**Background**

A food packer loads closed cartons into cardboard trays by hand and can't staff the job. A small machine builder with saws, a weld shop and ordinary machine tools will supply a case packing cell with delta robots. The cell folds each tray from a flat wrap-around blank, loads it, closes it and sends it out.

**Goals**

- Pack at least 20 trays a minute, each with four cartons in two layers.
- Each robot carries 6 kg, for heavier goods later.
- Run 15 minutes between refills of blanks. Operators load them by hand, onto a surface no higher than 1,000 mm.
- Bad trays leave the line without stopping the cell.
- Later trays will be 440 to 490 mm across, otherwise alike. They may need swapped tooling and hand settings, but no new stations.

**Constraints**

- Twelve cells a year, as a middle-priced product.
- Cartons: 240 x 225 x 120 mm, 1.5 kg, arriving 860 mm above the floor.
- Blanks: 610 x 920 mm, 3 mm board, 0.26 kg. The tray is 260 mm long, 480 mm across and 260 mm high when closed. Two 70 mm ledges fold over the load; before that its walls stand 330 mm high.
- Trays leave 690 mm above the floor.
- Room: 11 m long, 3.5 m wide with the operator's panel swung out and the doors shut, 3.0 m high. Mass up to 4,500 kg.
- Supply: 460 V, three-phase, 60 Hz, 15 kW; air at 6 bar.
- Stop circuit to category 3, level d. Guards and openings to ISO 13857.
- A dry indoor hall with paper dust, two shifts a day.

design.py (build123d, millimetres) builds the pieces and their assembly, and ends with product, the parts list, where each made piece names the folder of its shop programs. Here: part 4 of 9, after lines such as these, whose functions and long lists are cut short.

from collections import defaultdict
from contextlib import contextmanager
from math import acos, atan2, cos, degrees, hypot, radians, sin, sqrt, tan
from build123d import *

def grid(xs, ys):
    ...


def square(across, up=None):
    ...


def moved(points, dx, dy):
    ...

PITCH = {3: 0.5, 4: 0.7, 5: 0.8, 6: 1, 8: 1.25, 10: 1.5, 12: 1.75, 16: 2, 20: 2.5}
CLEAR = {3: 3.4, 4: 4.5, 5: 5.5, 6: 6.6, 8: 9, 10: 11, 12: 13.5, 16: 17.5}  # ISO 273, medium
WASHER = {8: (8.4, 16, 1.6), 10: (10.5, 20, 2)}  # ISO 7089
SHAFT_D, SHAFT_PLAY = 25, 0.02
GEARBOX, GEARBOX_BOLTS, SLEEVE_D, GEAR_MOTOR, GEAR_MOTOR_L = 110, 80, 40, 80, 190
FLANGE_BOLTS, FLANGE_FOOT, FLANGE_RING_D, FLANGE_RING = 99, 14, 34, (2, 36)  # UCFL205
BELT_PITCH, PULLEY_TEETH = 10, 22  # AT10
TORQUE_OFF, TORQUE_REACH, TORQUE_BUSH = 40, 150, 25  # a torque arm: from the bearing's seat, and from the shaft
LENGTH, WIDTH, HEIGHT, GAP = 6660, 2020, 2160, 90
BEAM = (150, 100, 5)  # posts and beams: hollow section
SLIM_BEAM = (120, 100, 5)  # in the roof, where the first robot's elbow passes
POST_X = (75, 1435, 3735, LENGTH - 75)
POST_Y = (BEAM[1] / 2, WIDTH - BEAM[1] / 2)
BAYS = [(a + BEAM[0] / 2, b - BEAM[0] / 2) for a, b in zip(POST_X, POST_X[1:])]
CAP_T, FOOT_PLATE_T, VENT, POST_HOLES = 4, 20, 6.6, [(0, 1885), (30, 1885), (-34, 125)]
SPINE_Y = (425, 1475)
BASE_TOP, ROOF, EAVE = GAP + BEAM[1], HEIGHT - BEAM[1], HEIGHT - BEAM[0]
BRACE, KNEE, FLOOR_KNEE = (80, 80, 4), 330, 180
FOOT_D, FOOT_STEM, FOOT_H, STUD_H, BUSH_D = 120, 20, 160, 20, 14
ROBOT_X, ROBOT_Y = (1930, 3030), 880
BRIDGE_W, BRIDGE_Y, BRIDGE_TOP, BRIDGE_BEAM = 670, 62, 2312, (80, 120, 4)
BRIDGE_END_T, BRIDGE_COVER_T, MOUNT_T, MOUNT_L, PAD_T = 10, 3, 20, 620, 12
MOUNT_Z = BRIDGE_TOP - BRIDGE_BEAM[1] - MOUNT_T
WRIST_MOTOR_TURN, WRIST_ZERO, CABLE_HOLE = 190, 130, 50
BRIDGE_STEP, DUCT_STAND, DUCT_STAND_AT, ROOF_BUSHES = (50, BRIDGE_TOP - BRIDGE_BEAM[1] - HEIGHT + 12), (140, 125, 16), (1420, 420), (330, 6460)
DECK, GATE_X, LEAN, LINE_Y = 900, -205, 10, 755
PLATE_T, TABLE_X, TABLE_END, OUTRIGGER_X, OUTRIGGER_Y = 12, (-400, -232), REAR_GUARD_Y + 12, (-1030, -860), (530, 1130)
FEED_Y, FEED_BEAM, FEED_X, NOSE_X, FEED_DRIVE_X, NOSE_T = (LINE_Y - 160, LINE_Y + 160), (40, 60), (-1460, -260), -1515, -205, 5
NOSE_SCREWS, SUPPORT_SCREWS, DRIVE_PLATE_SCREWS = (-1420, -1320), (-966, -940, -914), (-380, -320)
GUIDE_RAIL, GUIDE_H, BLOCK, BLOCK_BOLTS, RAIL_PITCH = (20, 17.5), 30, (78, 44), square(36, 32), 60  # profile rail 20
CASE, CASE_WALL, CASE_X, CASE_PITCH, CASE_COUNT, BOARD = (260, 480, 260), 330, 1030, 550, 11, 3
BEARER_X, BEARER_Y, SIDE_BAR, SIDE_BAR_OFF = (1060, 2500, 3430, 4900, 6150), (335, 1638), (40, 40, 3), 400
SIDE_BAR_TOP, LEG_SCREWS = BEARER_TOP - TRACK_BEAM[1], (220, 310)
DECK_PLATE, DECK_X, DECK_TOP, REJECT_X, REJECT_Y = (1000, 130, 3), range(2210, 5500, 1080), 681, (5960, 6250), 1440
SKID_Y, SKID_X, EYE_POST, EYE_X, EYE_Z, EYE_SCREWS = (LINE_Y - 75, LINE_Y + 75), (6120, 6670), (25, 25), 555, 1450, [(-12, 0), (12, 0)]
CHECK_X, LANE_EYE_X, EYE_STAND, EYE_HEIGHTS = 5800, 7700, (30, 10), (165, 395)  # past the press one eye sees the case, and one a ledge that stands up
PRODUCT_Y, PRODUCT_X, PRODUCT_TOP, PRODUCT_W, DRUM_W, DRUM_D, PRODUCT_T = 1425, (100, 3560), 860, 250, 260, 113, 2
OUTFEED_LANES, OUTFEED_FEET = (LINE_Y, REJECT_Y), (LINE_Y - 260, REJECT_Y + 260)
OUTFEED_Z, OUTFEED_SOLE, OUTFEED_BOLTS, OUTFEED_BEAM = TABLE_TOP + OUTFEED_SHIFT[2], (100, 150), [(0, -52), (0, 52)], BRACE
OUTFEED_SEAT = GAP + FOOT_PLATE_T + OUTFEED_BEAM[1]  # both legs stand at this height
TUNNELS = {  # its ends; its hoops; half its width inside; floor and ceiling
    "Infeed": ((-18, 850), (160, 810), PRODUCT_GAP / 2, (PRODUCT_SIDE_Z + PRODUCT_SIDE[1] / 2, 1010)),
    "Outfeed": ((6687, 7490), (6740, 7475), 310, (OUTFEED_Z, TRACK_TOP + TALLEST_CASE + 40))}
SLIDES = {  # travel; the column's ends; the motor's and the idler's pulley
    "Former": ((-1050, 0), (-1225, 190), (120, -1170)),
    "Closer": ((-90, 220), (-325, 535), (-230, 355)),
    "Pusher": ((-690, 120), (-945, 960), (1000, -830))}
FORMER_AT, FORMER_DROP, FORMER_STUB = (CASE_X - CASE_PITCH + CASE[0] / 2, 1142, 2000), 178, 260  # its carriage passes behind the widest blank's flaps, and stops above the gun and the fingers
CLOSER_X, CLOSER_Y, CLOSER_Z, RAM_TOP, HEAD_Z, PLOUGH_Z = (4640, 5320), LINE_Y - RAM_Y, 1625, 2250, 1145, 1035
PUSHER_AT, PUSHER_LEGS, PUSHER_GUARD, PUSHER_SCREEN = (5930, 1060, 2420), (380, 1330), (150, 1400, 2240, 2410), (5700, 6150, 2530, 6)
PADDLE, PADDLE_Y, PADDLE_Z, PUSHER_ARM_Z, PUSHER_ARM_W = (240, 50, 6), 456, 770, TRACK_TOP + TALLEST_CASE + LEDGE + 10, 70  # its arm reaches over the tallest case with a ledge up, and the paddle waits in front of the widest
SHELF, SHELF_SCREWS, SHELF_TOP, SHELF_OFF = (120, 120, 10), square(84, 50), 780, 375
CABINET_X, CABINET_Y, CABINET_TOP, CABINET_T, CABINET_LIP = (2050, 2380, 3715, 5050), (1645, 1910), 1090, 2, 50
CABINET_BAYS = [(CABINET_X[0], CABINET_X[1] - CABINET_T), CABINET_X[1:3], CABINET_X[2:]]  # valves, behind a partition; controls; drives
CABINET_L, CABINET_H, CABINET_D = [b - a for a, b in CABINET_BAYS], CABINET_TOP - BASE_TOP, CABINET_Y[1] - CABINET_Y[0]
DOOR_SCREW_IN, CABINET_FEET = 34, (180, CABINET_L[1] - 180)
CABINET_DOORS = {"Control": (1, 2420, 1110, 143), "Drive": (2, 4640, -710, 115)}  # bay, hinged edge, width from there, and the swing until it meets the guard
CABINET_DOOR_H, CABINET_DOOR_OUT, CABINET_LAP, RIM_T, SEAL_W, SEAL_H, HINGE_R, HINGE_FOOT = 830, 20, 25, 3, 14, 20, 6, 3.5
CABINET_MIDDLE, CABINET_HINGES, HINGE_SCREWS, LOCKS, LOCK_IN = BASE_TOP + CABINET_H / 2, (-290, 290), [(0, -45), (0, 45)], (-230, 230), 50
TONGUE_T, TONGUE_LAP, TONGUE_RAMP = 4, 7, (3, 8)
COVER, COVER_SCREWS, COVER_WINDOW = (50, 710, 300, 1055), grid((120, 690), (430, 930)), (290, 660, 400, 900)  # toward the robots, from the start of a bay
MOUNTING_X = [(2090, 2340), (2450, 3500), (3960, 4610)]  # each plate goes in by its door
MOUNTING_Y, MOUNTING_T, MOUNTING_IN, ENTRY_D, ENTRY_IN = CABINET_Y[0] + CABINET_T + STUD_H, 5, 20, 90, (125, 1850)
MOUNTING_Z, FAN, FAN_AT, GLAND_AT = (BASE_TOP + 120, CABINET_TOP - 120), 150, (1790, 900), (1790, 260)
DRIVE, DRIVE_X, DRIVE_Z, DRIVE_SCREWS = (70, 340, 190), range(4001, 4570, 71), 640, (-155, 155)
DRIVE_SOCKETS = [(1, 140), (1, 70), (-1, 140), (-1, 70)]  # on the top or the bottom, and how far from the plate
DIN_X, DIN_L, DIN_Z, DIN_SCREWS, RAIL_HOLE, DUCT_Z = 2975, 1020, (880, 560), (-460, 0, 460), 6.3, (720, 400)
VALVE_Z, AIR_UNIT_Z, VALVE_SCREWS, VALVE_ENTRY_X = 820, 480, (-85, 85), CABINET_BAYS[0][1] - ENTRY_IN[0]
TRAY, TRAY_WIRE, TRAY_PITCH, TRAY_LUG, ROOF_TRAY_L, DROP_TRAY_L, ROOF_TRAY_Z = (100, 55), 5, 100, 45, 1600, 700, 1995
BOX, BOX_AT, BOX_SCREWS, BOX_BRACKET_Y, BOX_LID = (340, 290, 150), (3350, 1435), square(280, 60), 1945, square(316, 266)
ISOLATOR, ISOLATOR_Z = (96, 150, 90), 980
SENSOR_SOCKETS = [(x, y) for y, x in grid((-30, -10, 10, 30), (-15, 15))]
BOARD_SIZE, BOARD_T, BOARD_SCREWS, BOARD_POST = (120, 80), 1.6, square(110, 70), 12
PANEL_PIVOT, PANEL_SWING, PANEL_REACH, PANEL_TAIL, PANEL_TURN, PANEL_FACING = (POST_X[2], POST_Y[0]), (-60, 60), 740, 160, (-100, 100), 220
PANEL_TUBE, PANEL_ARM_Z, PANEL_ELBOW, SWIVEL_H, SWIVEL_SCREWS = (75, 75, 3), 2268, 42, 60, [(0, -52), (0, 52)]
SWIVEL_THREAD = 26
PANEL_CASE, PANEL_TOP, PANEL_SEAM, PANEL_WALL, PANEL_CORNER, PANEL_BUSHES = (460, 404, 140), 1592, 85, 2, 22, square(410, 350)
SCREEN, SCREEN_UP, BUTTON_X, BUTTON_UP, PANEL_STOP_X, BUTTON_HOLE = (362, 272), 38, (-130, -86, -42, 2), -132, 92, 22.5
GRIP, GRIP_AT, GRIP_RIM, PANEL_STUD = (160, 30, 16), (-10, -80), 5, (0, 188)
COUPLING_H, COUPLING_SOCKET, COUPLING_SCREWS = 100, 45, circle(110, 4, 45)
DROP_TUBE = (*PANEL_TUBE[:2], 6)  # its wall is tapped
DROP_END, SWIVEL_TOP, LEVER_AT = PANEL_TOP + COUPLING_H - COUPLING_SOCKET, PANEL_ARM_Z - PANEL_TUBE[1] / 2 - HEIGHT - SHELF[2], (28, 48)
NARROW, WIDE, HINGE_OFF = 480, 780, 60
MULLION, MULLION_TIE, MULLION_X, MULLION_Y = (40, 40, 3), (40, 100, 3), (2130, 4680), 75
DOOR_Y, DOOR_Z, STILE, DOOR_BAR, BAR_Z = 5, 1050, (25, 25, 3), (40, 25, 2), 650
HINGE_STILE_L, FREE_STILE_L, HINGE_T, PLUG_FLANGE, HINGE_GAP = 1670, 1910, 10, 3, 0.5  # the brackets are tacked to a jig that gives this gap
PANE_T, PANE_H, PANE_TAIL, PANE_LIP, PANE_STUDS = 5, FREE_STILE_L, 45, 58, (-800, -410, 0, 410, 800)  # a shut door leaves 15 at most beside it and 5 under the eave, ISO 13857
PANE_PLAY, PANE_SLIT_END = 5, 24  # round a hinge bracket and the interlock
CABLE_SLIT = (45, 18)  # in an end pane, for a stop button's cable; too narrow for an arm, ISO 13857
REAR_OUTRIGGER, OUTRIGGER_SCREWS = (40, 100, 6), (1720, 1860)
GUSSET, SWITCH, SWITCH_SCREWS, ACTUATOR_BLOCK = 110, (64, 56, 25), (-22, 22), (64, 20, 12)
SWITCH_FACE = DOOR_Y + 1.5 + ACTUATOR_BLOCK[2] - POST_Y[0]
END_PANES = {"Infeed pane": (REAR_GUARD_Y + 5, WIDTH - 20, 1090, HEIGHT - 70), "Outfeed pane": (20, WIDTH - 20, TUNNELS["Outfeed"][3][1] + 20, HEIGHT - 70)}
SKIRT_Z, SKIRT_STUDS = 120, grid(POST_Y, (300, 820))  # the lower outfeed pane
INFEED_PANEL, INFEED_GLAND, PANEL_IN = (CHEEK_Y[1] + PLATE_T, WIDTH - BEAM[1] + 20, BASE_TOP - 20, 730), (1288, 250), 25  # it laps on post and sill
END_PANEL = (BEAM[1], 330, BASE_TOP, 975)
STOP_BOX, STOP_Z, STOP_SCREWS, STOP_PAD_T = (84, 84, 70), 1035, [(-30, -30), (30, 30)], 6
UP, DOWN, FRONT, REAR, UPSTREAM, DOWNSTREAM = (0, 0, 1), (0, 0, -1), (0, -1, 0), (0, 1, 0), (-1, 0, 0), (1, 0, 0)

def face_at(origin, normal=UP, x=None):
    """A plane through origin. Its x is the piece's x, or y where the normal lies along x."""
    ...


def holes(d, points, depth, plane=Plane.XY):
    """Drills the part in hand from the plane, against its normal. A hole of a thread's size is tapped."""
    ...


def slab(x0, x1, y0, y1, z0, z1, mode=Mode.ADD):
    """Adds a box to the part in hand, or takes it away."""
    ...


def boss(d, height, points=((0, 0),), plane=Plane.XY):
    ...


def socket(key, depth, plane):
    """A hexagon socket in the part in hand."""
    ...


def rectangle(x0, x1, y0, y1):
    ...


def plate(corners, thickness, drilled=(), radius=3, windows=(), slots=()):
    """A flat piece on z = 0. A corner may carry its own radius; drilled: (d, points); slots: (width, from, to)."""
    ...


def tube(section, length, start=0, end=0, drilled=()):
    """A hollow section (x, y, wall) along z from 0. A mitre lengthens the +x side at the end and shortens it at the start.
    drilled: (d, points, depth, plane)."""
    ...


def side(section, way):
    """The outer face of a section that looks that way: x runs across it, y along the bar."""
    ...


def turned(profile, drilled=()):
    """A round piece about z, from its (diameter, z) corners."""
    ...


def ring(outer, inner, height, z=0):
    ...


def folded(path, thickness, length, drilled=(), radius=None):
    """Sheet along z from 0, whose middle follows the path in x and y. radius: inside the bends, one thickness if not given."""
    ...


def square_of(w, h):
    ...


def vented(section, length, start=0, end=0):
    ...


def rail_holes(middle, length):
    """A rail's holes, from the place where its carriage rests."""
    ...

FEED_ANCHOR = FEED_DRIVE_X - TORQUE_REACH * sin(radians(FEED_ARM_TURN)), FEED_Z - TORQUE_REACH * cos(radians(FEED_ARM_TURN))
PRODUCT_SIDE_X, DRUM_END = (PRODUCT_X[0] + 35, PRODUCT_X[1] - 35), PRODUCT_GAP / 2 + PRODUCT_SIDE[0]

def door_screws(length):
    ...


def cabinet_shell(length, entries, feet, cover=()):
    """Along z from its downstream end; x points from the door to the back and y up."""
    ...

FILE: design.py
def make_cabinet_shell():
    length, (start, end, low, high) = CABINET_L[1], COVER_WINDOW
    with BuildPart() as shell:
        add(cabinet_shell(length, (ENTRY_IN[0], length - ENTRY_IN[0]), CABINET_FEET))
        holes(CLEAR[6], [(z - BASE_TOP, length - x) for x, z in COVER_SCREWS], CABINET_T, side((2 * CABINET_D, 0), DOWNSTREAM))
        slab(CABINET_D - CABINET_T, CABINET_D, low - BASE_TOP, high - BASE_TOP, length - end, length - start, Mode.SUBTRACT)  # to the back of the plate
    return shell.part


def make_cabinet_cover():
    return plate(rectangle(*COVER), CABINET_T, [(CLEAR[6], COVER_SCREWS)], 6)


def make_cabinet_end():
    return plate(rectangle(*CABINET_Y, BASE_TOP, CABINET_TOP), CABINET_T, [(ENTRY_D, [GLAND_AT])], 4, [moved(square_of(FAN - 25, FAN - 25), *FAN_AT)])


def make_valve_cabinet_door():
    return plate(rectangle(2, CABINET_L[0] - 2, 2, CABINET_H - 2), CABINET_T, [(CLEAR[6], door_screws(CABINET_L[0]))], 6)


def hinge_x(kind):
    _, edge, width, _ = CABINET_DOORS[kind]
    return edge - HINGE_R * width / abs(width)


def cabinet_front(kind):
    """In the machine's x and z."""
    bay, edge, width, _ = CABINET_DOORS[kind]
    window = moved(square_of(abs(width) - 2 * CABINET_LAP, CABINET_DOOR_H - 2 * CABINET_LAP), edge + width / 2, CABINET_MIDDLE)
    return plate(rectangle(*CABINET_BAYS[bay], BASE_TOP + 4, CABINET_TOP - 4), CABINET_T, [(CLEAR[6], [p for z in CABINET_HINGES for p in moved(HINGE_SCREWS, hinge_x(kind), CABINET_MIDDLE + z)])], 2, [window])


def cabinet_door(kind):
    """Along z from its hinged edge; y points outward from the cabinet's front."""
    width, half, face = abs(CABINET_DOORS[kind][2]), (CABINET_DOOR_H - CABINET_T) / 2, CABINET_DOOR_OUT - CABINET_T / 2
    return folded([(-half, HINGE_FOOT + 0.5), (-half, face), (half, face), (half, HINGE_FOOT + 0.5)], CABINET_T, width,
                  [(BUTTON_HOLE, [(x, LOCK_IN - width) for x in LOCKS], CABINET_T, face_at((0, CABINET_DOOR_OUT, 0), REAR))])


def door_seal(kind):
    """Drawn free, about the door's middle: the locks squeeze it by 2."""
    width, height = abs(CABINET_DOORS[kind][2]) - 2 * (CABINET_LAP - SEAL_W - 2), CABINET_DOOR_H - 2 * (CABINET_LAP - SEAL_W - 2)
    return plate(square_of(width, height), SEAL_H, radius=6, windows=[square_of(width - 2 * SEAL_W, height - 2 * SEAL_W)])


def make_control_front():
    return cabinet_front("Control")


def make_drive_front():
    return cabinet_front("Drive")


def make_control_door():
    return cabinet_door("Control")


def make_drive_door():
    return cabinet_door("Drive")


def make_door_rim():
    half, low, top = CABINET_DOOR_H / 2 - CABINET_T, HINGE_FOOT + 0.5, CABINET_DOOR_OUT - CABINET_T
    return plate([(-half, low, 0), (half, low, 0), (half, top), (-half, top)], RIM_T, radius=CABINET_T)


def make_cabinet_hinge_foot():
    """It is screwed down on z = 0, and its pin lies along y."""
    with BuildPart() as foot:
        add(plate(square_of(20, 110), HINGE_FOOT, [(CLEAR[6], HINGE_SCREWS)]))
        for y in (-35, 15.2):
            slab(-4, 4, y, y + 19.8, 0, CABINET_DOOR_OUT)
            boss(2 * HINGE_R - 0.4, 19.8, plane=face_at((0, y, CABINET_DOOR_OUT), REAR))
        boss(7, 70, plane=face_at((0, -35, CABINET_DOOR_OUT), REAR))
    return foot.part

def make_cabinet_hinge_barrel():
    with BuildPart() as barrel:
        boss(2 * HINGE_R - 0.4, 30, plane=face_at((0, -15, CABINET_DOOR_OUT), REAR))
        slab(0, HINGE_R, -15, 15, CABINET_DOOR_OUT - 8, CABINET_DOOR_OUT)
        holes(7.1, [(0, 0)], 30, face_at((0, 15, CABINET_DOOR_OUT), REAR))
    return barrel.part


def make_door_lock_body():
    return turned([(12.1, -CABINET_DOOR_OUT - 1.8), (BUTTON_HOLE, -CABINET_DOOR_OUT - 1.8), (BUTTON_HOLE, 0), (28, 0), (26, 5), (16.1, 5), (16.1, -4), (12.1, -4)])


def make_door_lock_spindle():
    foot = -CABINET_DOOR_OUT - CABINET_T
    with BuildPart() as spindle:
        add(turned([(0, foot), (12, foot), (12, -3.9), (16, -3.9), (16, 3), (0, 3)]))
        slab(-4, 4, -4, 4, foot - TONGUE_T, foot)
        slab(-6, 6, -1.5, 1.5, -1, 3, Mode.SUBTRACT)
        holes(5, [(0, 0)], 14, face_at((0, 0, foot - TONGUE_T), DOWN))
    return spindle.part


def make_door_lock_tongue():
    """Its ramps draw the door in against the seal."""
    reach, half, (rise, run) = LOCK_IN - CABINET_LAP + TONGUE_LAP, 10, TONGUE_RAMP
    with BuildPart() as tongue:
        add(plate(rectangle(-11, reach, -half, half), TONGUE_T, radius=4, windows=[[(*p, 0) for p in square_of(8.04, 8.04)]]))
        with BuildSketch(Plane.YZ.offset(half)):
            Polygon((half, TONGUE_T - rise), (half, TONGUE_T), (half - run, TONGUE_T), align=None)
            mirror(about=Plane.YZ)
        extrude(amount=reach, mode=Mode.SUBTRACT)
    return tongue.part


def make_nut_plate():
    return plate(square_of(80, 28), 6, [(6, [(0, 0)])])


def make_plate_bar():
    low, high = MOUNTING_Z
    with BuildPart() as bar:
        slab(-STUD_H / 2, STUD_H / 2, -STUD_H / 2, STUD_H / 2, low - 20, high + 20)
        holes(6, [(0, z) for z in MOUNTING_Z], STUD_H, side((STUD_H, STUD_H), REAR))
    return bar.part


def mounting_studs(bay):
    return grid((MOUNTING_X[bay][0] + MOUNTING_IN, MOUNTING_X[bay][1] - MOUNTING_IN), MOUNTING_Z)


def mounting_plate(bay, drilled):
    """In the machine's x and z."""
    return plate(rectangle(*MOUNTING_X[bay], BASE_TOP + 90, CABINET_TOP - 90), MOUNTING_T, [(CLEAR[6], mounting_studs(bay)), (5, drilled)], 8)


def make_valve_plate():
    return mounting_plate(0, grid([sum(CABINET_X[:2]) / 2 + dx for dx in VALVE_SCREWS], (VALVE_Z, AIR_UNIT_Z)))


def make_control_plate():
    return mounting_plate(1, grid([DIN_X + dx for dx in DIN_SCREWS], DIN_Z + DUCT_Z))


def make_drive_plate():
    return mounting_plate(2, grid(DRIVE_X, [DRIVE_Z + dz for dz in DRIVE_SCREWS]))


def make_drive_module():
    width, height, depth = DRIVE
    with BuildPart() as module:
        add(plate(square_of(width, height), 4, [(CLEAR[5], [(0, y) for y in DRIVE_SCREWS])]))
        slab(-width / 2, width / 2, 30 - height / 2, height / 2 - 30, 4, depth)
        for end, z in DRIVE_SOCKETS:
            with Locations((0, end * (height / 2 - 30), z)):
                Box(40, 24, 44, mode=Mode.SUBTRACT)
    return module.part


def make_top_hat_rail():
    half = [(13.5, 0), (13.5, 6.5), (17.5, 6.5), (17.5, 7.5), (12.5, 7.5), (12.5, 1)]
    with BuildPart() as rail:
        with BuildSketch(Plane.YZ):
            Polygon(*half, *[(-y, z) for y, z in reversed(half)], align=None)
        extrude(amount=DIN_L / 2, both=True)
        holes(RAIL_HOLE, [(x, 0) for x in DIN_SCREWS], 1, Plane.XY.offset(1))
    return rail.part


def make_wiring_duct():
    with BuildPart() as duct:
        slab(-DIN_L / 2, DIN_L / 2, -30, 30, 0, 60)
        slab(-DIN_L / 2, DIN_L / 2, -28, 28, 2, 60, Mode.SUBTRACT)
        holes(RAIL_HOLE, [(x, 0) for x in DIN_SCREWS], 2, Plane.XY.offset(2))
    return duct.part


def make_rail_device(width, height, depth):
    with BuildPart() as device:
        slab(-width / 2, width / 2, -height / 2, height / 2, 3.5, depth * 0.7)
        slab(-width / 2, width / 2, -height / 4, height / 4, 3.5, depth)
        slab(-width / 2, width / 2, -17.5, 17.5, 6.5, 7.5, Mode.SUBTRACT)  # EN 60715
        slab(-width / 2, width / 2, -15, 15, 3.5, 7.5, Mode.SUBTRACT)
    return device.part


def make_main_switch():
    depth = ISOLATOR[2]
    with BuildPart() as box:
        add(plate(square_of(*ISOLATOR[:2]), depth, [(CLEAR[5], STOP_SCREWS)], 10))
        holes(10, STOP_SCREWS, depth - STOP_BOX[2] / 2, Plane.XY.offset(depth))
    return box.part


def make_main_switch_handle():
    with BuildPart() as handle:
        boss(56, 12, plane=Plane.XY.offset(ISOLATOR[2]))
        add(plate(square_of(14, 64), 22, radius=5).moved(Pos(0, 0, ISOLATOR[2] + 12)))
    return handle.part


def make_valve_bank():
    with BuildPart() as bank:
        add(plate(square_of(200, 110), 8, [(CLEAR[5], [(x, 0) for x in VALVE_SCREWS])]))
        slab(-74, 74, -55, 55, 8, 40)
        for k in range(8):
            slab(18 * k - 71, 18 * k - 55, -50, 65, 40, 85)
    return bank.part


def make_air_unit():
    with BuildPart() as air:
        add(plate(square_of(200, 60), 8, [(CLEAR[5], [(x, 0) for x in VALVE_SCREWS])]))
        slab(-72, 72, -30, 30, 8, 72)
        boss(50, 110, [(-38, 40)], face_at((0, -30, 0), FRONT))
        boss(44, 60, [(-38, -40), (38, -40)], face_at((0, 30, 0), REAR))
    return air.part


def make_vent(depth):
    """Its clips grip the cut-out in the sheet."""
    with BuildPart() as vent:
        slab(-FAN / 2, FAN / 2, -FAN / 2, FAN / 2, 0, 6)
        with BuildSketch():
            RectangleRounded(FAN - 25, FAN - 25, 4)
        extrude(amount=-depth)
        for y in range(-48, 49, 16):
            slab(-55, 55, y - 4, y + 4, -depth, 6, Mode.SUBTRACT)
    return vent.part


def make_grommet(d, bore, wall):
    """The membrane that grips the cables is left out."""
    return turned([(bore, 3), (d + 8, 3), (d + 8, 0), (d, 0), (d, -wall), (d + 4, -wall), (d, -wall - 4), (bore, -wall - 4)])


def tray_lugs(length):
    return (50 - length / 2, length / 2 - 50)


def make_wire_tray(length):
    """Along x and open toward +z, with its lugs on y = 0. Square wire."""
    (width, height), wire = TRAY, TRAY_WIRE
    with BuildPart() as tray:
        with BuildSketch(Plane.YZ) as hoop:
            Rectangle(width, height, align=Align.MIN)
            with Locations((wire, wire)):
                Rectangle(width - 2 * wire, height, align=Align.MIN, mode=Mode.SUBTRACT)
        rung = extrude(hoop.sketch, amount=wire / 2, both=True, mode=Mode.PRIVATE)
        with GridLocations(TRAY_PITCH, 0, length // TRAY_PITCH + 1, 1):
            add(rung)
        for y, z in ((0, height - wire), (width - wire, height - wire), (22, 0), (width - 22 - wire, 0)):
            slab(-length / 2, length / 2, y, y + wire, z, z + wire)
        for x in tray_lugs(length):
            slab(x - 15, x + 15, 0, wire, TRAY_LUG - 15, height)
        holes(CLEAR[6], [(x, TRAY_LUG - 4) for x in tray_lugs(length)], wire, face_at((0, 0, 0), FRONT))
    return tray.part


def make_box_bracket():
    x, z = BOX_AT
    return plate([(x - 165, z - 50), (BAYS[1][1], z - 70, 0), (BAYS[1][1], z + 70, 0), (x - 165, z + 50)], 6, radius=10)


def make_junction_box():
    length, height, depth = BOX
    with BuildPart() as box:
        add(plate(square_of(length, height), depth - 4, [(CLEAR[6], BOX_SCREWS)], 8))
        slab(3 - length / 2, length / 2 - 3, 3 - height / 2, height / 2 - 3, 3, depth, Mode.SUBTRACT)
        boss(20, depth - 7, BOX_LID, Plane.XY.offset(3))
        boss(7, BOARD_POST, BOARD_SCREWS, Plane.XY.offset(3))
        holes(5, BOX_LID, 14, Plane.XY.offset(depth - 4))
        holes(3, BOARD_SCREWS, 9, Plane.XY.offset(3 + BOARD_POST))
        holes(20, [(x, 40) for x in (-40, 0, 40)], 3, face_at((0, -height / 2, 0), FRONT))  # glands
    return box.part


def make_junction_box_lid():
    return plate(square_of(*BOX[:2]), 4, [(CLEAR[5], BOX_LID)], 8)


def make_valve_driver_board():
    return plate(square_of(*BOARD_SIZE), BOARD_T, [(3.2, BOARD_SCREWS)])


def make_sensor_box():
    with BuildPart() as box:
        add(plate(square_of(60, 110), 24, [(CLEAR[5], [(0, -45), (0, 45)])], 6))
        boss(15, 14, SENSOR_SOCKETS, Plane.XY.offset(24))
    return box.part


# ---- Operator panel

def make_swivel_foot():
    with BuildPart() as foot:
        add(plate(square_of(104, 80), 8, [(CLEAR[6], SHELF_SCREWS)], 10))
        boss(78, SWIVEL_H / 2)
        holes(50.1, [(0, 0)], 24, Plane.XY.offset(SWIVEL_H / 2))
    return foot.part


def make_swivel_head():
    top = SWIVEL_TOP
    with BuildPart() as head:
        add(plate(square_of(70, 124), 12, radius=12).moved(Pos(0, 0, top - 12)))
        boss(14, SWIVEL_THREAD, SWIVEL_SCREWS, Plane.XY.offset(top - SWIVEL_THREAD))
        holes(6, SWIVEL_SCREWS, SWIVEL_THREAD, Plane.XY.offset(top))
        add(turned([(0, SWIVEL_H / 2 - 23.8), (50, SWIVEL_H / 2 - 23.8), (50, SWIVEL_H / 2 + 0.2), (70, SWIVEL_H / 2 + 0.2), (70, top), (0, top)]))
    return head.part


def make_panel_arm():
    return tube(PANEL_TUBE, PANEL_TAIL + PANEL_REACH - PANEL_ELBOW, drilled=[(13, moved(SWIVEL_SCREWS, 0, PANEL_TAIL), PANEL_TUBE[1], side(PANEL_TUBE, FRONT))])


def make_crush_sleeve():
    return ring(12.9, CLEAR[6], PANEL_TUBE[1])


def make_panel_elbow():
    w, h, wall = PANEL_TUBE
    with BuildPart() as elbow:
        with BuildSketch():
            with Locations((PANEL_ELBOW, 0)):
                RectangleRounded(w, h, 1.5 * wall)
                RectangleRounded(w - 2 * wall, h - 2 * wall, wall / 2, mode=Mode.SUBTRACT)
        revolve(axis=Axis((0, 0, 0), FRONT), revolution_arc=90)
    return elbow.part


def make_panel_drop():
    return tube(DROP_TUBE, PANEL_ARM_Z - PANEL_ELBOW - DROP_END, drilled=[(6, [(0, COUPLING_SOCKET / 2)], PANEL_TUBE[0], side(PANEL_TUBE, REAR))])


def make_coupling_socket():
    floor, size = COUPLING_H - COUPLING_SOCKET, PANEL_TUBE[0] + 0.4
    with BuildPart() as coupling:
        add(plate(square_of(size + 8, size + 8), COUPLING_SOCKET + 14, radius=8).moved(Pos(0, 0, floor - 14)))
        boss(62, floor - 8, plane=Plane.XY.offset(8))
        with BuildSketch(Plane.XY.offset(floor)):
            RectangleRounded(size, size, 4)
        extrude(amount=COUPLING_SOCKET, mode=Mode.SUBTRACT)
        holes(46, [(0, 0)], floor, Plane.XY.offset(floor))
        holes(CLEAR[6], [(0, floor + COUPLING_SOCKET / 2)], size + 8, side((size + 8, size + 8), REAR))
        holes(6, [LEVER_AT], 14, side((size + 8, size + 8), UPSTREAM))
    return coupling.part


def make_clamp_lever():
    with BuildPart() as lever:
        add(turned([(0, -12), (6, -12), (6, 0), (14, 0), (14, 8), (0, 8)]))
        add(plate(rectangle(-9, 9, -14, 46), 14, radius=8).moved(Pos(0, 0, 8)))
    return lever.part


def make_coupling_flange():
    top = COUPLING_H - COUPLING_SOCKET - 14.2
    return turned([(46, 0), (130, 0), (130, 14), (80, top), (62.1, top), (62.1, 7.8), (46, 7.8)], [(6, COUPLING_SCREWS, 12, Plane.XY.offset(12))])


def panel_shell(depth, drilled):
    """A U from the seam, whose floor lies depth along y."""
    x, y = (PANEL_CASE[0] - PANEL_WALL) / 2, depth - PANEL_WALL / 2
    return folded([(-x, 0), (-x, y), (x, y), (x, 0)], PANEL_WALL, PANEL_CASE[2] - 2 * PANEL_WALL, drilled, PANEL_CORNER - PANEL_WALL)


def make_panel_hood():
    depth = PANEL_CASE[1] / 2 - PANEL_SEAM
    top = face_at((0, depth, PANEL_CASE[2] / 2 - PANEL_WALL), REAR)
    return panel_shell(depth, [(46, [(0, 0)], PANEL_WALL, top), (CLEAR[6], COUPLING_SCREWS, PANEL_WALL, top)])


def make_panel_tub():
    (length, width, _), y, z = GRIP, PANEL_SEAM - 2 - GRIP_AT[0], PANEL_CASE[2] - PANEL_WALL + GRIP_AT[1]
    with BuildPart() as tub:
        add(panel_shell(PANEL_CASE[1] / 2 + PANEL_SEAM - 2, ()))
        slab(-PANEL_CASE[0] / 2, PANEL_CASE[0] / 2, y - length / 2, y + length / 2, z - width / 2, z + width / 2, Mode.SUBTRACT)
    return tub.part


def make_panel_grip():
    length, width, depth = GRIP
    with BuildPart() as grip:
        add(plate(square_of(length + 2 * GRIP_RIM, width + 2 * GRIP_RIM), 2, radius=8))
        slab(-length / 2, length / 2, -width / 2, width / 2, -depth, 0)
        with BuildSketch(Plane.XY.offset(2)):
            RectangleRounded(length - 4, width - 4, 6)
        extrude(amount=-depth, mode=Mode.SUBTRACT)
    return grip.part


def make_panel_front():
    return plate(square_of(*PANEL_CASE[:2]), PANEL_WALL, [(BUTTON_HOLE, [(x, BUTTON_UP) for x in (*BUTTON_X, PANEL_STOP_X)]), (CLEAR[6], [PANEL_STUD])], PANEL_CORNER,
                 [[(*p, 2) for p in moved(square_of(SCREEN[0] - 16, SCREEN[1] - 16), 0, SCREEN_UP)]])


def make_panel_back():
    return plate(square_of(*PANEL_CASE[:2]), PANEL_WALL, [(CLEAR[6], PANEL_BUSHES)], PANEL_CORNER)


def make_touch_screen():
    with BuildPart() as screen:
        add(plate(square_of(*SCREEN), 4))
        with BuildSketch():
            RectangleRounded(SCREEN[0] - 16, SCREEN[1] - 16, 2)
        extrude(amount=-45)
    return screen.part


def make_button():
    return turned([(0, -45), (BUTTON_HOLE, -45), (BUTTON_HOLE, 0), (30, 0), (30, 9), (24, 11), (24, 13), (0, 13)])


def make_panel_stop_collar():
    return turned([(0, -45), (BUTTON_HOLE, -45), (BUTTON_HOLE, 0), (60, 0), (60, 3), (0, 3)])


# ---- Doors and guards

def switch_x(hinge, reach):
    return hinge + reach - reach / abs(reach) * (STILE[0] / 2 + GUSSET - SWITCH[0] / 2)


def make_mullion():
    return vented(MULLION, EAVE - GAP)


def make_mullion_tie():
    return vented(MULLION_TIE, SPINE_Y[0] - BEAM[0] / 2 - MULLION_Y - MULLION[1] / 2)


def make_rear_outrigger():
    end = WIDTH - MULLION_Y - MULLION[1] / 2
    return tube(REAR_OUTRIGGER, end - SPINE_Y[1] - BEAM[0] / 2, drilled=[(6, [(0, end - y) for y in OUTRIGGER_SCREWS], REAR_OUTRIGGER[2], side(REAR_OUTRIGGER, REAR))])


def make_hinge_bracket():
    return plate([(-HINGE_OFF, 52, 0), (-14, -24, 13), (24, -14, 13), (-32, 88), (-HINGE_OFF, 88, 0)], HINGE_T, [(10, [(0, 0)])], 8)


def make_hinge_stile():
    return tube(STILE, HINGE_STILE_L)


def make_free_stile():
    return tube(STILE, FREE_STILE_L)


def make_narrow_door_bar():
    return vented(DOOR_BAR, NARROW - STILE[0])


def make_wide_door_bar():
    return vented(DOOR_BAR, WIDE - STILE[0])


def make_door_gusset():
    return plate([(0, -GUSSET, 0), (0, 0, 0), (-GUSSET, 0), (-GUSSET, -22)], 3, [(CLEAR[4], [(SWITCH[0] / 2 - GUSSET + x, -ACTUATOR_BLOCK[1] / 2) for x in SWITCH_SCREWS])])


def make_door_actuator():
    return plate(square_of(*ACTUATOR_BLOCK[:2]), ACTUATOR_BLOCK[2], [(4, [(x, 0) for x in SWITCH_SCREWS])])


def make_weld_bush(height=STUD_H):
    return turned([(0, 0), (BUSH_D, 0), (BUSH_D, height), (6, height), (6, height - 16), (0, height - 16)])


def door_pane(width):
    """It fills the opening up to the eave. Each hinge bracket passes through a slit, and the interlock stands in a notch at whichever end is up."""
    low, top, switch = HINGE_STILE_L / 2 + PLUG_FLANGE - PANE_PLAY, PANE_H / 2, switch_x(0, width)
    high, near, far = low + HINGE_T + 2 * PANE_PLAY, switch - SWITCH[0] / 2 - PANE_PLAY, switch + SWITCH[0] / 2 + PANE_PLAY
    half = [(-PANE_TAIL, low), (PANE_SLIT_END, low), (PANE_SLIT_END, high), (-PANE_TAIL, high), (-PANE_TAIL, top),
            (near, top), (near, top - SWITCH[2]), (far, top - SWITCH[2]), (far, top), (width + PANE_LIP, top)]
    return plate([(x, -z) for x, z in half] + half[::-1], PANE_T, [(8, grid((0, width), PANE_STUDS))], 8)


def make_narrow_pane():
    return door_pane(NARROW)


def make_wide_pane():
    return door_pane(WIDE)


def make_door_pivot_plug():
    with BuildPart() as plug:
        for size, radius, amount in ((STILE[0], 4.5, PLUG_FLANGE - 0.2), (STILE[0] - 2 * STILE[2] + 0.04, 1.5, -25)):
            with BuildSketch():
                RectangleRounded(size, size, radius)
            extrude(amount=amount)
        holes(8.1, [(0, 0)], 25, Plane.XY.offset(PLUG_FLANGE))
    return plug.part


def make_door_pivot_pin():
    top = PLUG_FLANGE + HINGE_T
    with BuildPart() as pin:
        add(turned([(0, -18), (7, -18), (8, -17), (8, PLUG_FLANGE), (10, PLUG_FLANGE), (10, top), (17, top), (17, top + 6), (0, top + 6)]))
        socket(6, 4, Plane.XY.offset(top + 6))
    return pin.part


def make_door_interlock():
    length, depth, height = SWITCH
    return plate(rectangle(-length / 2, length / 2, SWITCH_FACE, SWITCH_FACE + depth), height, [(CLEAR[5], [(x, 0) for x in SWITCH_SCREWS])])


def end_pane_studs(name):
    if name not in END_PANES:
        return SKIRT_STUDS
    y0, y1, z0, z1 = END_PANES[name]
    return [(y, z1 - 15) for y in (y0 + 150, y1 - 250)] + [(y, z) for y in POST_Y if y0 < y < y1 for z in (z0 + 100, z0 + 600)] + [(POST_Y[1], 850), (y0 + 60, 800)] * (name == "Infeed pane")


def pane_notch(edge, post, z, box, slit=True):
    """The corners, from below, of a notch in a pane's edge, which a box on the post fills."""
    inward, (length, width) = 1 if post > edge else -1, CABLE_SLIT
    y, up = post + inward * (box[0] / 2 + PANE_PLAY), box[1] / 2 + PANE_PLAY
    half = [(edge, up), (y, up)] + [(y, width / 2), (y + inward * length, width / 2)] * slit
    return [(a, z - b) for a, b in half] + [(a, z + b) for a, b in reversed(half)]


def make_infeed_pane():
    """It closes round the tunnel's mouth, and leaves room for the stop button."""
    (y0, y1, _, z1), (_, _, half, (_, ceiling)), low = END_PANES["Infeed pane"], TUNNELS["Infeed"], INFEED_PANEL[3] + 10
    return plate([(y0, low), (PRODUCT_Y - half, low), (PRODUCT_Y - half, ceiling), (PRODUCT_Y + half, ceiling), (PRODUCT_Y + half, low), (y1, low),
                  *pane_notch(y1, POST_Y[1], STOP_Z, STOP_BOX), (y1, z1), (y0, z1)], PANE_T, [(8, end_pane_studs("Infeed pane"))], 8)


def make_outfeed_pane():
    return plate(rectangle(*END_PANES["Outfeed pane"]), PANE_T, [(8, end_pane_studs("Outfeed pane"))], 8)


def make_infeed_panel():
    """It steps up under the product belt and beside the picker's gearmotor."""
    (y0, y1, z0, z1), belt_rear, pane_edge, sill = INFEED_PANEL, PRODUCT_Y + DRUM_END, END_PANES["Infeed pane"][0] + 20, PRODUCT_TOP - PRODUCT_T
    return plate([(y0, z0), (y1, z0), (y1, z1), (belt_rear, z1), (belt_rear, sill), (pane_edge, sill), (pane_edge, DECK + 50), (y0, DECK + 50)], CABINET_T,
                 [(ENTRY_D, [INFEED_GLAND]), (BUSH_D + 0.1, end_pane_studs("Infeed pane")[-1:])])


def make_outfeed_skirt():
    """It closes round the two tunnels' mouths, and passes over their shelves."""
    (y0, y1, top, _), (_, _, half, (floor, _)), shelf = END_PANES["Outfeed pane"], TUNNELS["Outfeed"], OUTFEED_SOLE[1] / 2 + 4
    near, far, notch = LINE_Y - half, REJECT_Y + half, OUTFEED_SEAT - PLATE_T + 4
    notches = [p for y in OUTFEED_LANES for p in ((y - shelf, SKIRT_Z), (y - shelf, notch), (y + shelf, notch), (y + shelf, SKIRT_Z))]
    return plate([(y0, SKIRT_Z), *notches, (y1, SKIRT_Z), *pane_notch(y1, POST_Y[1], ISOLATOR_Z, ISOLATOR, slit=False), (y1, top - 6), (far, top - 6), (far, floor - 6),
                  (near, floor - 6), (near, top - 6), (y0, top - 6), *reversed(pane_notch(y0, POST_Y[0], STOP_Z, STOP_BOX))], PANE_T, [(8, SKIRT_STUDS)], 8)


def make_end_panel():
    return plate(rectangle(*END_PANEL), 3)


def make_stop_pad():
    return plate(square_of(STOP_BOX[0] - 6, STOP_BOX[1] - 6), STOP_PAD_T, [(5, STOP_SCREWS)], 8)


def make_stop_box_base():
    return plate(square_of(*STOP_BOX[:2]), STOP_BOX[2] / 2, [(CLEAR[5], STOP_SCREWS)], 12)


def make_stop_box_lid():
    with BuildPart() as lid:
        add(plate(square_of(*STOP_BOX[:2]), STOP_BOX[2] / 2, [(10, STOP_SCREWS)], 12).moved(Pos(0, 0, STOP_BOX[2] / 2)))
        fillet(lid.faces().sort_by(Axis.Z)[-1].outer_wire().edges(), 4)
    return lid.part


def make_mushroom(z):
    return turned([(0, z), (30, z), (30, z + 22), (40, z + 26), (40, z + 38), (32, z + 44), (0, z + 46)])


# ---- The book of the assembly: each copy's place, body, joins and step

FLANGE_BEARING = "two-bolt flange ball bearing, sealed, bore 25, 14 kN"
SMALL_IDLER = "idler pulley 68 x 36 on two sealed ball bearings, axle tapped M10"
places, bodies, book, steps = defaultdict(list), {"frame": []}, defaultdict(list), [[]]


def pose(origin, z=UP, x=None):
    return face_at(origin, z, x).location


def spot(place, point=(0, 0, 0)):
    return [round(v, 3) for v in (place * Pos(*point)).position]


def heading(place, way=UP):
    return [round(v, 6) for v in (place * Pos(*way)).position - place.position]


def note(name, place, body="frame", **joined):
    """Enters a copy, with its joins (weld=..., glue=...), and gives its name."""
    places[name].append(place)
    copy = f"{name}-{len(places[name])}"
    bodies.setdefault(body, []).append(copy)
    for kind, others in joined.items():
        book["joins"] += [[copy, other, kind] for other in ([others] if isinstance(others, str) else others)]
    return copy


def put(names, way, travel=60, then=()):
    """then: the further moves of the way out, where one move doesn't get clear."""
    steps[-1].append({"put": list(names), **({"path": [[v * travel for v in way], *map(list, then)]} if then else {"from": list(way), "travel": travel})})


def fit(name, place, way=UP, body="frame", travel=60, then=(), **joined):
    """Enters a copy and puts it in from that way."""
    copy = note(name, place, body, **joined)
    put([copy], way, travel, then)
    return copy


def unit(parts, place, way, travel=60):
    """Puts in the (name, body) parts of one bought unit together."""
    names = [note(name, place, body) for name, body in parts]
    put(names, way, travel)
    return names


def screws(name, place, points, z=0, body="frame", travel=0, then=(), locked=False, washer=0):
    """Screws whose heads bear at height z of the place, or on washers of that size which lie there."""
    if washer:
        put([note(f"Washer M{washer}", place * Pos(x, y, z), body) for x, y in points], heading(place), 5, then)
        z += WASHER[washer][2]
    names = [note(name + ", thread lock" * locked, place * Pos(x, y, z), body) for x, y in points]
    put(names, heading(place), travel or int(name.rpartition("x")[2]) + 2, then)
    return names


@contextmanager
def at_bench(built):
    """What is fitted inside is added to those steps."""
    steps.append(built)
    yield built
    steps.pop()


@contextmanager
def aside(way, travel=60, then=()):
    """What is fitted inside is built on the bench, and then put in as one."""
    with at_bench([]) as built:
        yield built
    name = built[0].get("group", built[0].get("put", [""])[0]) + " group"
    steps[-1].append({"group": name, "steps": built})
    put(["@" + name], way, travel, then)


def joint(name, kind, on, moves, place, axis=UP, span=None, **more):
    book["joints"].append({"name": name, "type": kind, "on": on, "moves": moves, "at": spot(place), "axis": heading(place, axis), **({"range": list(span)} if span else {}), **more})


def drive(name, by, rated, peak, speed, brake=True):
    book["drives"].append({"joint": name, "by": list(by), "rated": rated, "peak": peak, "speed": speed, "brake": brake})


def set_screw(place, z, body, travel=20, then=()):
    """An M6 set screw that bears on the +y side of a shaft along the place's z."""
    screws("Set screw M6x6", place * pose((0, (SHAFT_D - SHAFT_PLAY) / 2 + 6, z), REAR), [(0, 0)], body=body, travel=travel, then=then, locked=True)


def take_up(plate_at, outside, then=()):
    """The bolt of an idler, from the take-up plate's +z face (outside = 1) or its -z face (-1), and the jack screw that tensions the belt."""
    middle = plate_at * Pos(0, 0, PLATE_T / 2)
    screws("Button screw M10x30", middle * pose((0, 0, 0), (0, 0, outside)), [(0, 0)], PLATE_T / 2, then=then, washer=10)
    screws("Set screw M6x25", middle * pose((-5 - 25, 0, 0), UPSTREAM), [(0, 0)], then=then, locked=True)


def key(place, shaft, body):
    return fit("Parallel key", place, heading(place, DOWNSTREAM), body, 10, press=shaft)


def flange_bearing(place, body, bolt="Cap screw M12x25", then=(), travel=60):
    unit([("Flange bearing housing", "frame"), ("Flange bearing inner ring", body)], place, heading(place), travel)
    screws(bolt, place, [(-FLANGE_BOLTS / 2, 0), (FLANGE_BOLTS / 2, 0)], FLANGE_FOOT, travel=60, then=then)


def gearmotor(name, place, body, case=None, then=()):
    """Slides a gearmotor over its keyed shaft and bolts it down. case: its place, where the motor doesn't point the way of the key."""
    parts = [note(f"{name} gearmotor case", case or place), note(f"{name} gearmotor sleeve", place, body)]
    put(parts, heading(place), GEARBOX + 20, then)
    screws("Cap screw M8x120", case or place, square(GEARBOX_BOLTS), GEARBOX, then=then)
    set_screw(place, GEARBOX + 8, body)
    return parts


def hung_gearmotor(seat, keyed, shaft, body, then=()):
    """The shaft's second bearing on the seat, and the gearmotor that rides on the shaft beyond it. A torque arm along the seat's x holds it by a rubber bush. keyed: the way of the key."""
    out, arm = heading(seat), seat * Pos(0, 0, TORQUE_OFF)
    flange_bearing(seat, body, then=[Vector(heading(seat, REAR)) * 40, *then], travel=GEARBOX + 70)
    set_screw(seat, 31.5, body)
    fit("Torque post", seat * Pos(TORQUE_REACH, 0, 0), out, then=then)
    with aside(out, GEARBOX + 30, then):
        lever = fit("Torque arm", arm)
        fit("Torque bush", arm * Pos(TORQUE_REACH, 0, 0), out, press=lever)
    screws("Cap screw M10x65", arm, [(TORQUE_REACH, 0)], PLATE_T, then=then, locked=True)
    sleeve = pose(spot(arm, (0, 0, PLATE_T)), out, keyed)
    key(sleeve * Pos(0, 0, GEARBOX / 2), shaft, body)
    return gearmotor("Servo", sleeve, body, arm * Pos(0, 0, PLATE_T), then)


def guided(kind, track, rail, blocks, body):
    """A profile rail with its blocks, which are pushed along it for the screws that they cover. rail: its middle and length."""
    way = heading(track)
    names = [note(f"{kind} rail", track * Pos(rail[0], 0, 0))] + [note("Guide block", track * Pos(x, 0, 0), body) for x in blocks]
    put(names, way)
    for covered in (False, True):
        screws("Cap screw M5x18", track, [(x, 0) for x in rail_holes(*rail) if (x in blocks) == covered], GUIDE_RAIL[1] - 8.5, travel=40, locked=True)
    steps[-1][-1]["aside"] = {block: list(Vector(heading(track, DOWNSTREAM)) * RAIL_PITCH * (1 if rail[0] > 0 else -1)) for block in names[1:]}


def keyed_wheel(name, place, shaft, body, travel=60):
    """Key, wheel and set screw. The wheel comes from the place's +z."""
    key(place, shaft, body)
    wheel = fit(name, place, heading(place), body, travel)
    set_screw(place, 0, body, 80)
    return wheel


def belt(name, place, body="frame"):
    """It is laid over its wheels slack, or closed round them, and then tensioned. "wound"."""
    copy = note(name, place, body)
    steps[-1].append({"put": [copy], "in_place": "wound"})
    return copy


def per_mm(teeth):
    """Degrees that a pulley turns for each mm of its belt."""
    return round(360 / (teeth * BELT_PITCH), 4)


def belt_drive(follows, drives, wheel, pulley, loop, **more):
    book["couples"].append({"follows": follows, "drive": drives, "between": [wheel, pulley], "belt": loop, **more})


def photo_eye(seat):
    """It looks along the seat's y."""
    fit("Photo eye", seat, heading(seat))
    screws("Button screw M4x16", seat, EYE_SCREWS, 12)


def eyes_on_stand(stand, heights):
    """On the stand's downstream face, looking toward the operator."""
    for z in heights:
        photo_eye(stand * Pos(0, z, EYE_STAND[1]) * Rot(0, 0, 90))


def copies(name, piece):
    return [place * piece for place in places[name]]


def made(folder, material, finish, **more):
    return {"folder": folder, "material": material, "finish": finish, **more}


def bought(name, material, finish, grams=None, *threads, **more):
    return {"bought": name, "material": material, "finish": finish, **({"grams": grams} if grams else {}), **({"threads": sum(threads, [])} if threads else {}), **more}


def tapped(d, points, depth, plane=Plane.XY, male=False, pitch=None):
    """Threads that start on the plane and run against its normal."""
    return [{"male": male, "d": d, "pitch": pitch or PITCH[d], "from": spot(plane.location, (x, y, 0)), "to": spot(plane.location, (x, y, -depth))} for x, y in points]


def sleeve_thread():
    return tapped(6, [(0, GEARBOX + 8)], 7.5, side((SLEEVE_D, SLEEVE_D), REAR))


LINEAR_GUIDE = "linear guide size 20, profile rail with ball blocks, 17.8 kN"
LEAD_SCREW = "lead screw Tr20 x 4 with bronze flange nut, ends machined"
FEED_GEARMOTOR = "DC motor 24 V 120 W with encoder and worm gear size 50, 80:1, 18 N m, hollow shaft 25"
OUTFEED_GEARMOTOR = "DC motor 24 V 120 W with encoder and worm gear size 50, 15:1, 4.5 N m, hollow shaft 25"
SERVO_GEARMOTOR = "servo gearmotor 460 V 1.1 kW, 30:1, 100 N m, hollow shaft 25, absolute encoder, brake 5 N m"
GATE = Pos(GATE_X, 0, DECK) * Rot(0, LEAN, 0)
CHECK_STAND = pose((CHECK_X, LINE_Y + SIDE_BAR_OFF, SIDE_BAR_TOP), DOWNSTREAM)
LUG_BELT = "timing belt ATN10, 50 wide, 12650 long, with pin joint and 46 tapered lugs that screw to any tooth"
FULL_CASE = "wrap-around tray with ledges, B flute, glued round four cartons"
TRACK_IDLER = "idler pulley 157 x 56 on two sealed ball bearings, axle tapped M10"
DRUM_MOTOR = "drum motor 113 x 260, with guide groove, 460 V 0.25 kW, 0.5 m/s, 24 N m, with encoder, IP69K"
TAIL_DRUM = "idler drum 113 x 260, with guide groove, on sealed ball bearings, with axle"
DRUM_THREADS = sum((tapped(10, [(0, 0)], 25, face_at((0, 0, hand * DRUM_END), (0, 0, hand))) for hand in (-1, 1)), [])
SLIDE_GEARMOTOR = "servo gearmotor 460 V 1.1 kW, 7:1, 24 N m, hollow shaft 25, absolute encoder, brake 5 N m"
REJECT_PUSH = PADDLE_Y - SLIDES["Pusher"][0][0] - (LINE_Y - CASE[1] / 2 - BOARD)
LIGHT_CURTAIN = "safety light curtain type 4, 24 V, resolution 14, field 400, with box detection, two safety outputs; emitter and receiver in like housings"
CABLE_CHAIN = "cable chain 120 x 35, closed, radius 200, with end brackets"
SLIDE_PLACES = {"former": ("Former", Pos(*FORMER_AT)), "lid folder": ("Closer", Pos(CLOSER_X[0], CLOSER_Y, CLOSER_Z)),
                "top press": ("Closer", Pos(CLOSER_X[1], CLOSER_Y, CLOSER_Z)), "reject pusher": ("Pusher", pose(PUSHER_AT, FRONT, UP))}


REDUCER = "planetary reducer size 110, 31:1, flange output on taper rollers, 170 N m, peak 350 N m"
SHOULDER_MOTOR = "servo motor 460 V 1.5 kW, 4.8 N m, peak 14 N m, 3000 rpm, absolute encoder, brake 9 N m"
WRIST_GEARMOTOR = "servo gearmotor 460 V 0.4 kW, 10:1, 12 N m, hollow shaft 25, absolute encoder, brake 2 N m"
WRIST_BALL_BEARING = "double-row angular contact ball bearing 3204-2RS, 20 x 47 x 20.6, 20 kN, static 12 kN"
ROTARY_UNION = "rotary vacuum union for flange ISO 9409-1-40, bore 8, sealed, with two stop pins and 8 mm push-in port"
UNIVERSAL_JOINT = "universal joint DIN 808, 16 x 32, needle bearings, 45 degrees"
SPLINE = "ball spline 16, hollow shaft 520 long, with nut and end stop"
SUCTION_CUP = "suction cup 80 with folds, food-grade silicone, stem G1/4 with sealing ring, 170 N"
ROTARY_ACTUATOR = "rotary air cylinder, rack and pinion, 90 degrees, 6 N m at 6 bar, with cushions and reed switches"
GUIDED_CYLINDER = "guided air cylinder 32 x 60, 480 N at 6 bar, with cushions and reed switches"

CABINET_HINGE = "cabinet hinge 180 degrees with screw-on foot and weld-on barrel, 25 kg"
CABINET_LOCK = "quarter-turn cam lock with key, detents and stops at 90 degrees, clamp nut, IP65"
MAIN_SWITCH = "main switch 3 x 40 A in its box, lockable handle, two glands, IP65"
ISOLATOR_SEAT = pose((LENGTH + STOP_PAD_T, POST_Y[1], ISOLATOR_Z), DOWNSTREAM, REAR)
EARTH_STUD = pose((CABINET_X[-1] + 110, SPINE_Y[1] + BEAM[0] / 2, BASE_TOP - BEAM[1] / 2), REAR)
JUNCTION_BOX = "junction box 340 x 290 x 150 with lid and three glands, IP66"
ARM_SWIVEL = "support arm swivel, 400 N m, with friction brake and stops at 120 degrees"
PANEL_COUPLING = "panel coupling for 75 square tube, with clamp lever and stops at 200 degrees"
PANEL_STOP = "emergency stop 22 mm, 40 mm mushroom, two break contacts, with clamp ring"
PANEL_SEAT = Pos(*PANEL_PIVOT, HEIGHT + SHELF[2])
PANEL_HEAD = Pos(PANEL_PIVOT[0], PANEL_PIVOT[1] - PANEL_REACH, PANEL_TOP)
PANEL_FACE = PANEL_HEAD * Rot(0, 0, PANEL_FACING) * pose((PANEL_CASE[2] / 2, 0, -PANEL_CASE[1] / 2), DOWNSTREAM)
DOOR_PIVOT = "pivot hinge for 25 square tube, ribbed plug and M10 pin"
STOP_STATION = "emergency stop station, 40 mm mushroom, two break contacts, IP66"


def brace(name, corner, first, second, leg, way, to):
    """A brace at 45 degrees across the corner between the directions first and second."""
    a, b = Vector(first), Vector(second)
    return fit(name, pose(Vector(corner) + a * leg, b - a, -a - b), way, weld=to)


def build_frame():
    """Welds the frame and gives its members by name, for what is welded to them."""
    member, bay_names = {}, ("Forming bay", "Loading bay", "Closing bay")
    for i, x in enumerate(POST_X):
        for j, y in enumerate(POST_Y):
            foot = fit("Foot plate", Pos(x, y, GAP))
            member["post", i, j] = fit("Post", Pos(x, y, GAP + FOOT_PLATE_T) * Rot(0, 0, 180 * j), weld=foot)
            fit("Post cap", Pos(x, y, HEIGHT - CAP_T), weld=member["post", i, j])
        for level, z in (("sill", BASE_TOP), ("roof", HEIGHT)):
            name, section = ("Slim cross beam", SLIM_BEAM) if (level, i) == ("roof", 1) else ("Cross beam", BEAM)
            member[level, i] = fit(name, pose((x + (section[0] - BEAM[0]) / 2, BEAM[1], z - BEAM[1] / 2), REAR), UPSTREAM, travel=160, weld=[member["post", i, j] for j in (0, 1)])
    for i, (x, _) in enumerate(BAYS):
        for j in (0, 1):
            member["eave", i, j] = fit(f"{bay_names[i]} beam", pose((x, POST_Y[j], EAVE + BEAM[0] / 2), DOWNSTREAM, DOWN), UP, travel=160, weld=[member["post", k, j] for k in (i, i + 1)])
            member["spine", i, j] = fit(f"{bay_names[i]} beam", pose((x, SPINE_Y[j], BASE_TOP - BEAM[1] / 2), DOWNSTREAM, (REAR, FRONT)[j]), travel=110, weld=[member["sill", k] for k in (i, i + 1)])
    for i, x in enumerate(POST_X):
        for j, (y, inward) in enumerate(((BEAM[1], REAR), (WIDTH - BEAM[1], FRONT))):
            if i or j:  # the blank's guard stands in the place of the first brace
                brace("Knee brace", (x, y, ROOF), DOWN, inward, KNEE, UPSTREAM, [member["post", i, j], member["roof", i]])
        if i:
            brace("Floor brace", (x - BEAM[0] / 2, SPINE_Y[0] - BEAM[0] / 2, BASE_TOP - BEAM[1] / 2), FRONT, UPSTREAM, FLOOR_KNEE, UP, [member["sill", i], member["spine", i - 1, 0]])
    for x in ROBOT_X:
        with aside(UP):  # its mount and its pad are machined before it goes onto the frame
            ends = [fit("Bridge end", pose((x, y, HEIGHT), FRONT), weld=member["eave", 1, j]) for j, y in enumerate((BRIDGE_Y + BRIDGE_END_T, WIDTH - BRIDGE_Y))]
            reach = (BRIDGE_W - BRIDGE_BEAM[0]) / 2
            beams = [fit("Bridge beam", pose((x + dx, BRIDGE_Y + BRIDGE_END_T, BRIDGE_TOP - BRIDGE_BEAM[1] / 2), REAR), travel=130, weld=ends) for dx in (-reach, reach)]
            fit("Robot mount", Pos(x, ROBOT_Y, MOUNT_Z), DOWN, weld=beams)
            cover = fit("Bridge cover", Pos(x, WIDTH / 2, BRIDGE_TOP), weld=beams)
            fit("Wrist motor pad", Pos(x, ROBOT_Y, BRIDGE_TOP + BRIDGE_COVER_T) * Rot(0, 0, WRIST_MOTOR_TURN), weld=cover)
            fit("Duct stand", pose((x + (BRIDGE_W + BRIDGE_STEP[0]) / 2, BRIDGE_Y + BRIDGE_END_T, HEIGHT + BRIDGE_STEP[1]), FRONT), weld=ends[0])
    fit("Duct stand", pose((*DUCT_STAND_AT, HEIGHT), FRONT), weld=member["roof", 1])
    for x in ROOF_BUSHES:
        fit("Weld bush", Pos(x, POST_Y[0], HEIGHT), weld=member["eave", bay_of(x), 0])
    return member


def build_feet(points):
    for x, y in points:
        with aside(DOWN, 80):
            fit("Levelling foot", Pos(x, y, 0))
            fit("Foot nut", Pos(x, y, GAP - 10), travel=90)


def weld_feed_plates(shift, rear, front):
    for y in (FEED_Y[0] + FEED_BEAM[0] / 2 + PLATE_T, FEED_Y[1] - FEED_BEAM[0] / 2):
        fit("Feed support", shift * pose((0, y, 0), FRONT), weld=rear)
        fit("Feed drive plate", shift * pose((0, y, 0), FRONT), weld=front)
    fit("Feed support", shift * pose((FEED_ANCHOR[0] - SUPPORT_SCREWS[0], TABLE_END, 0), FRONT), weld=front)
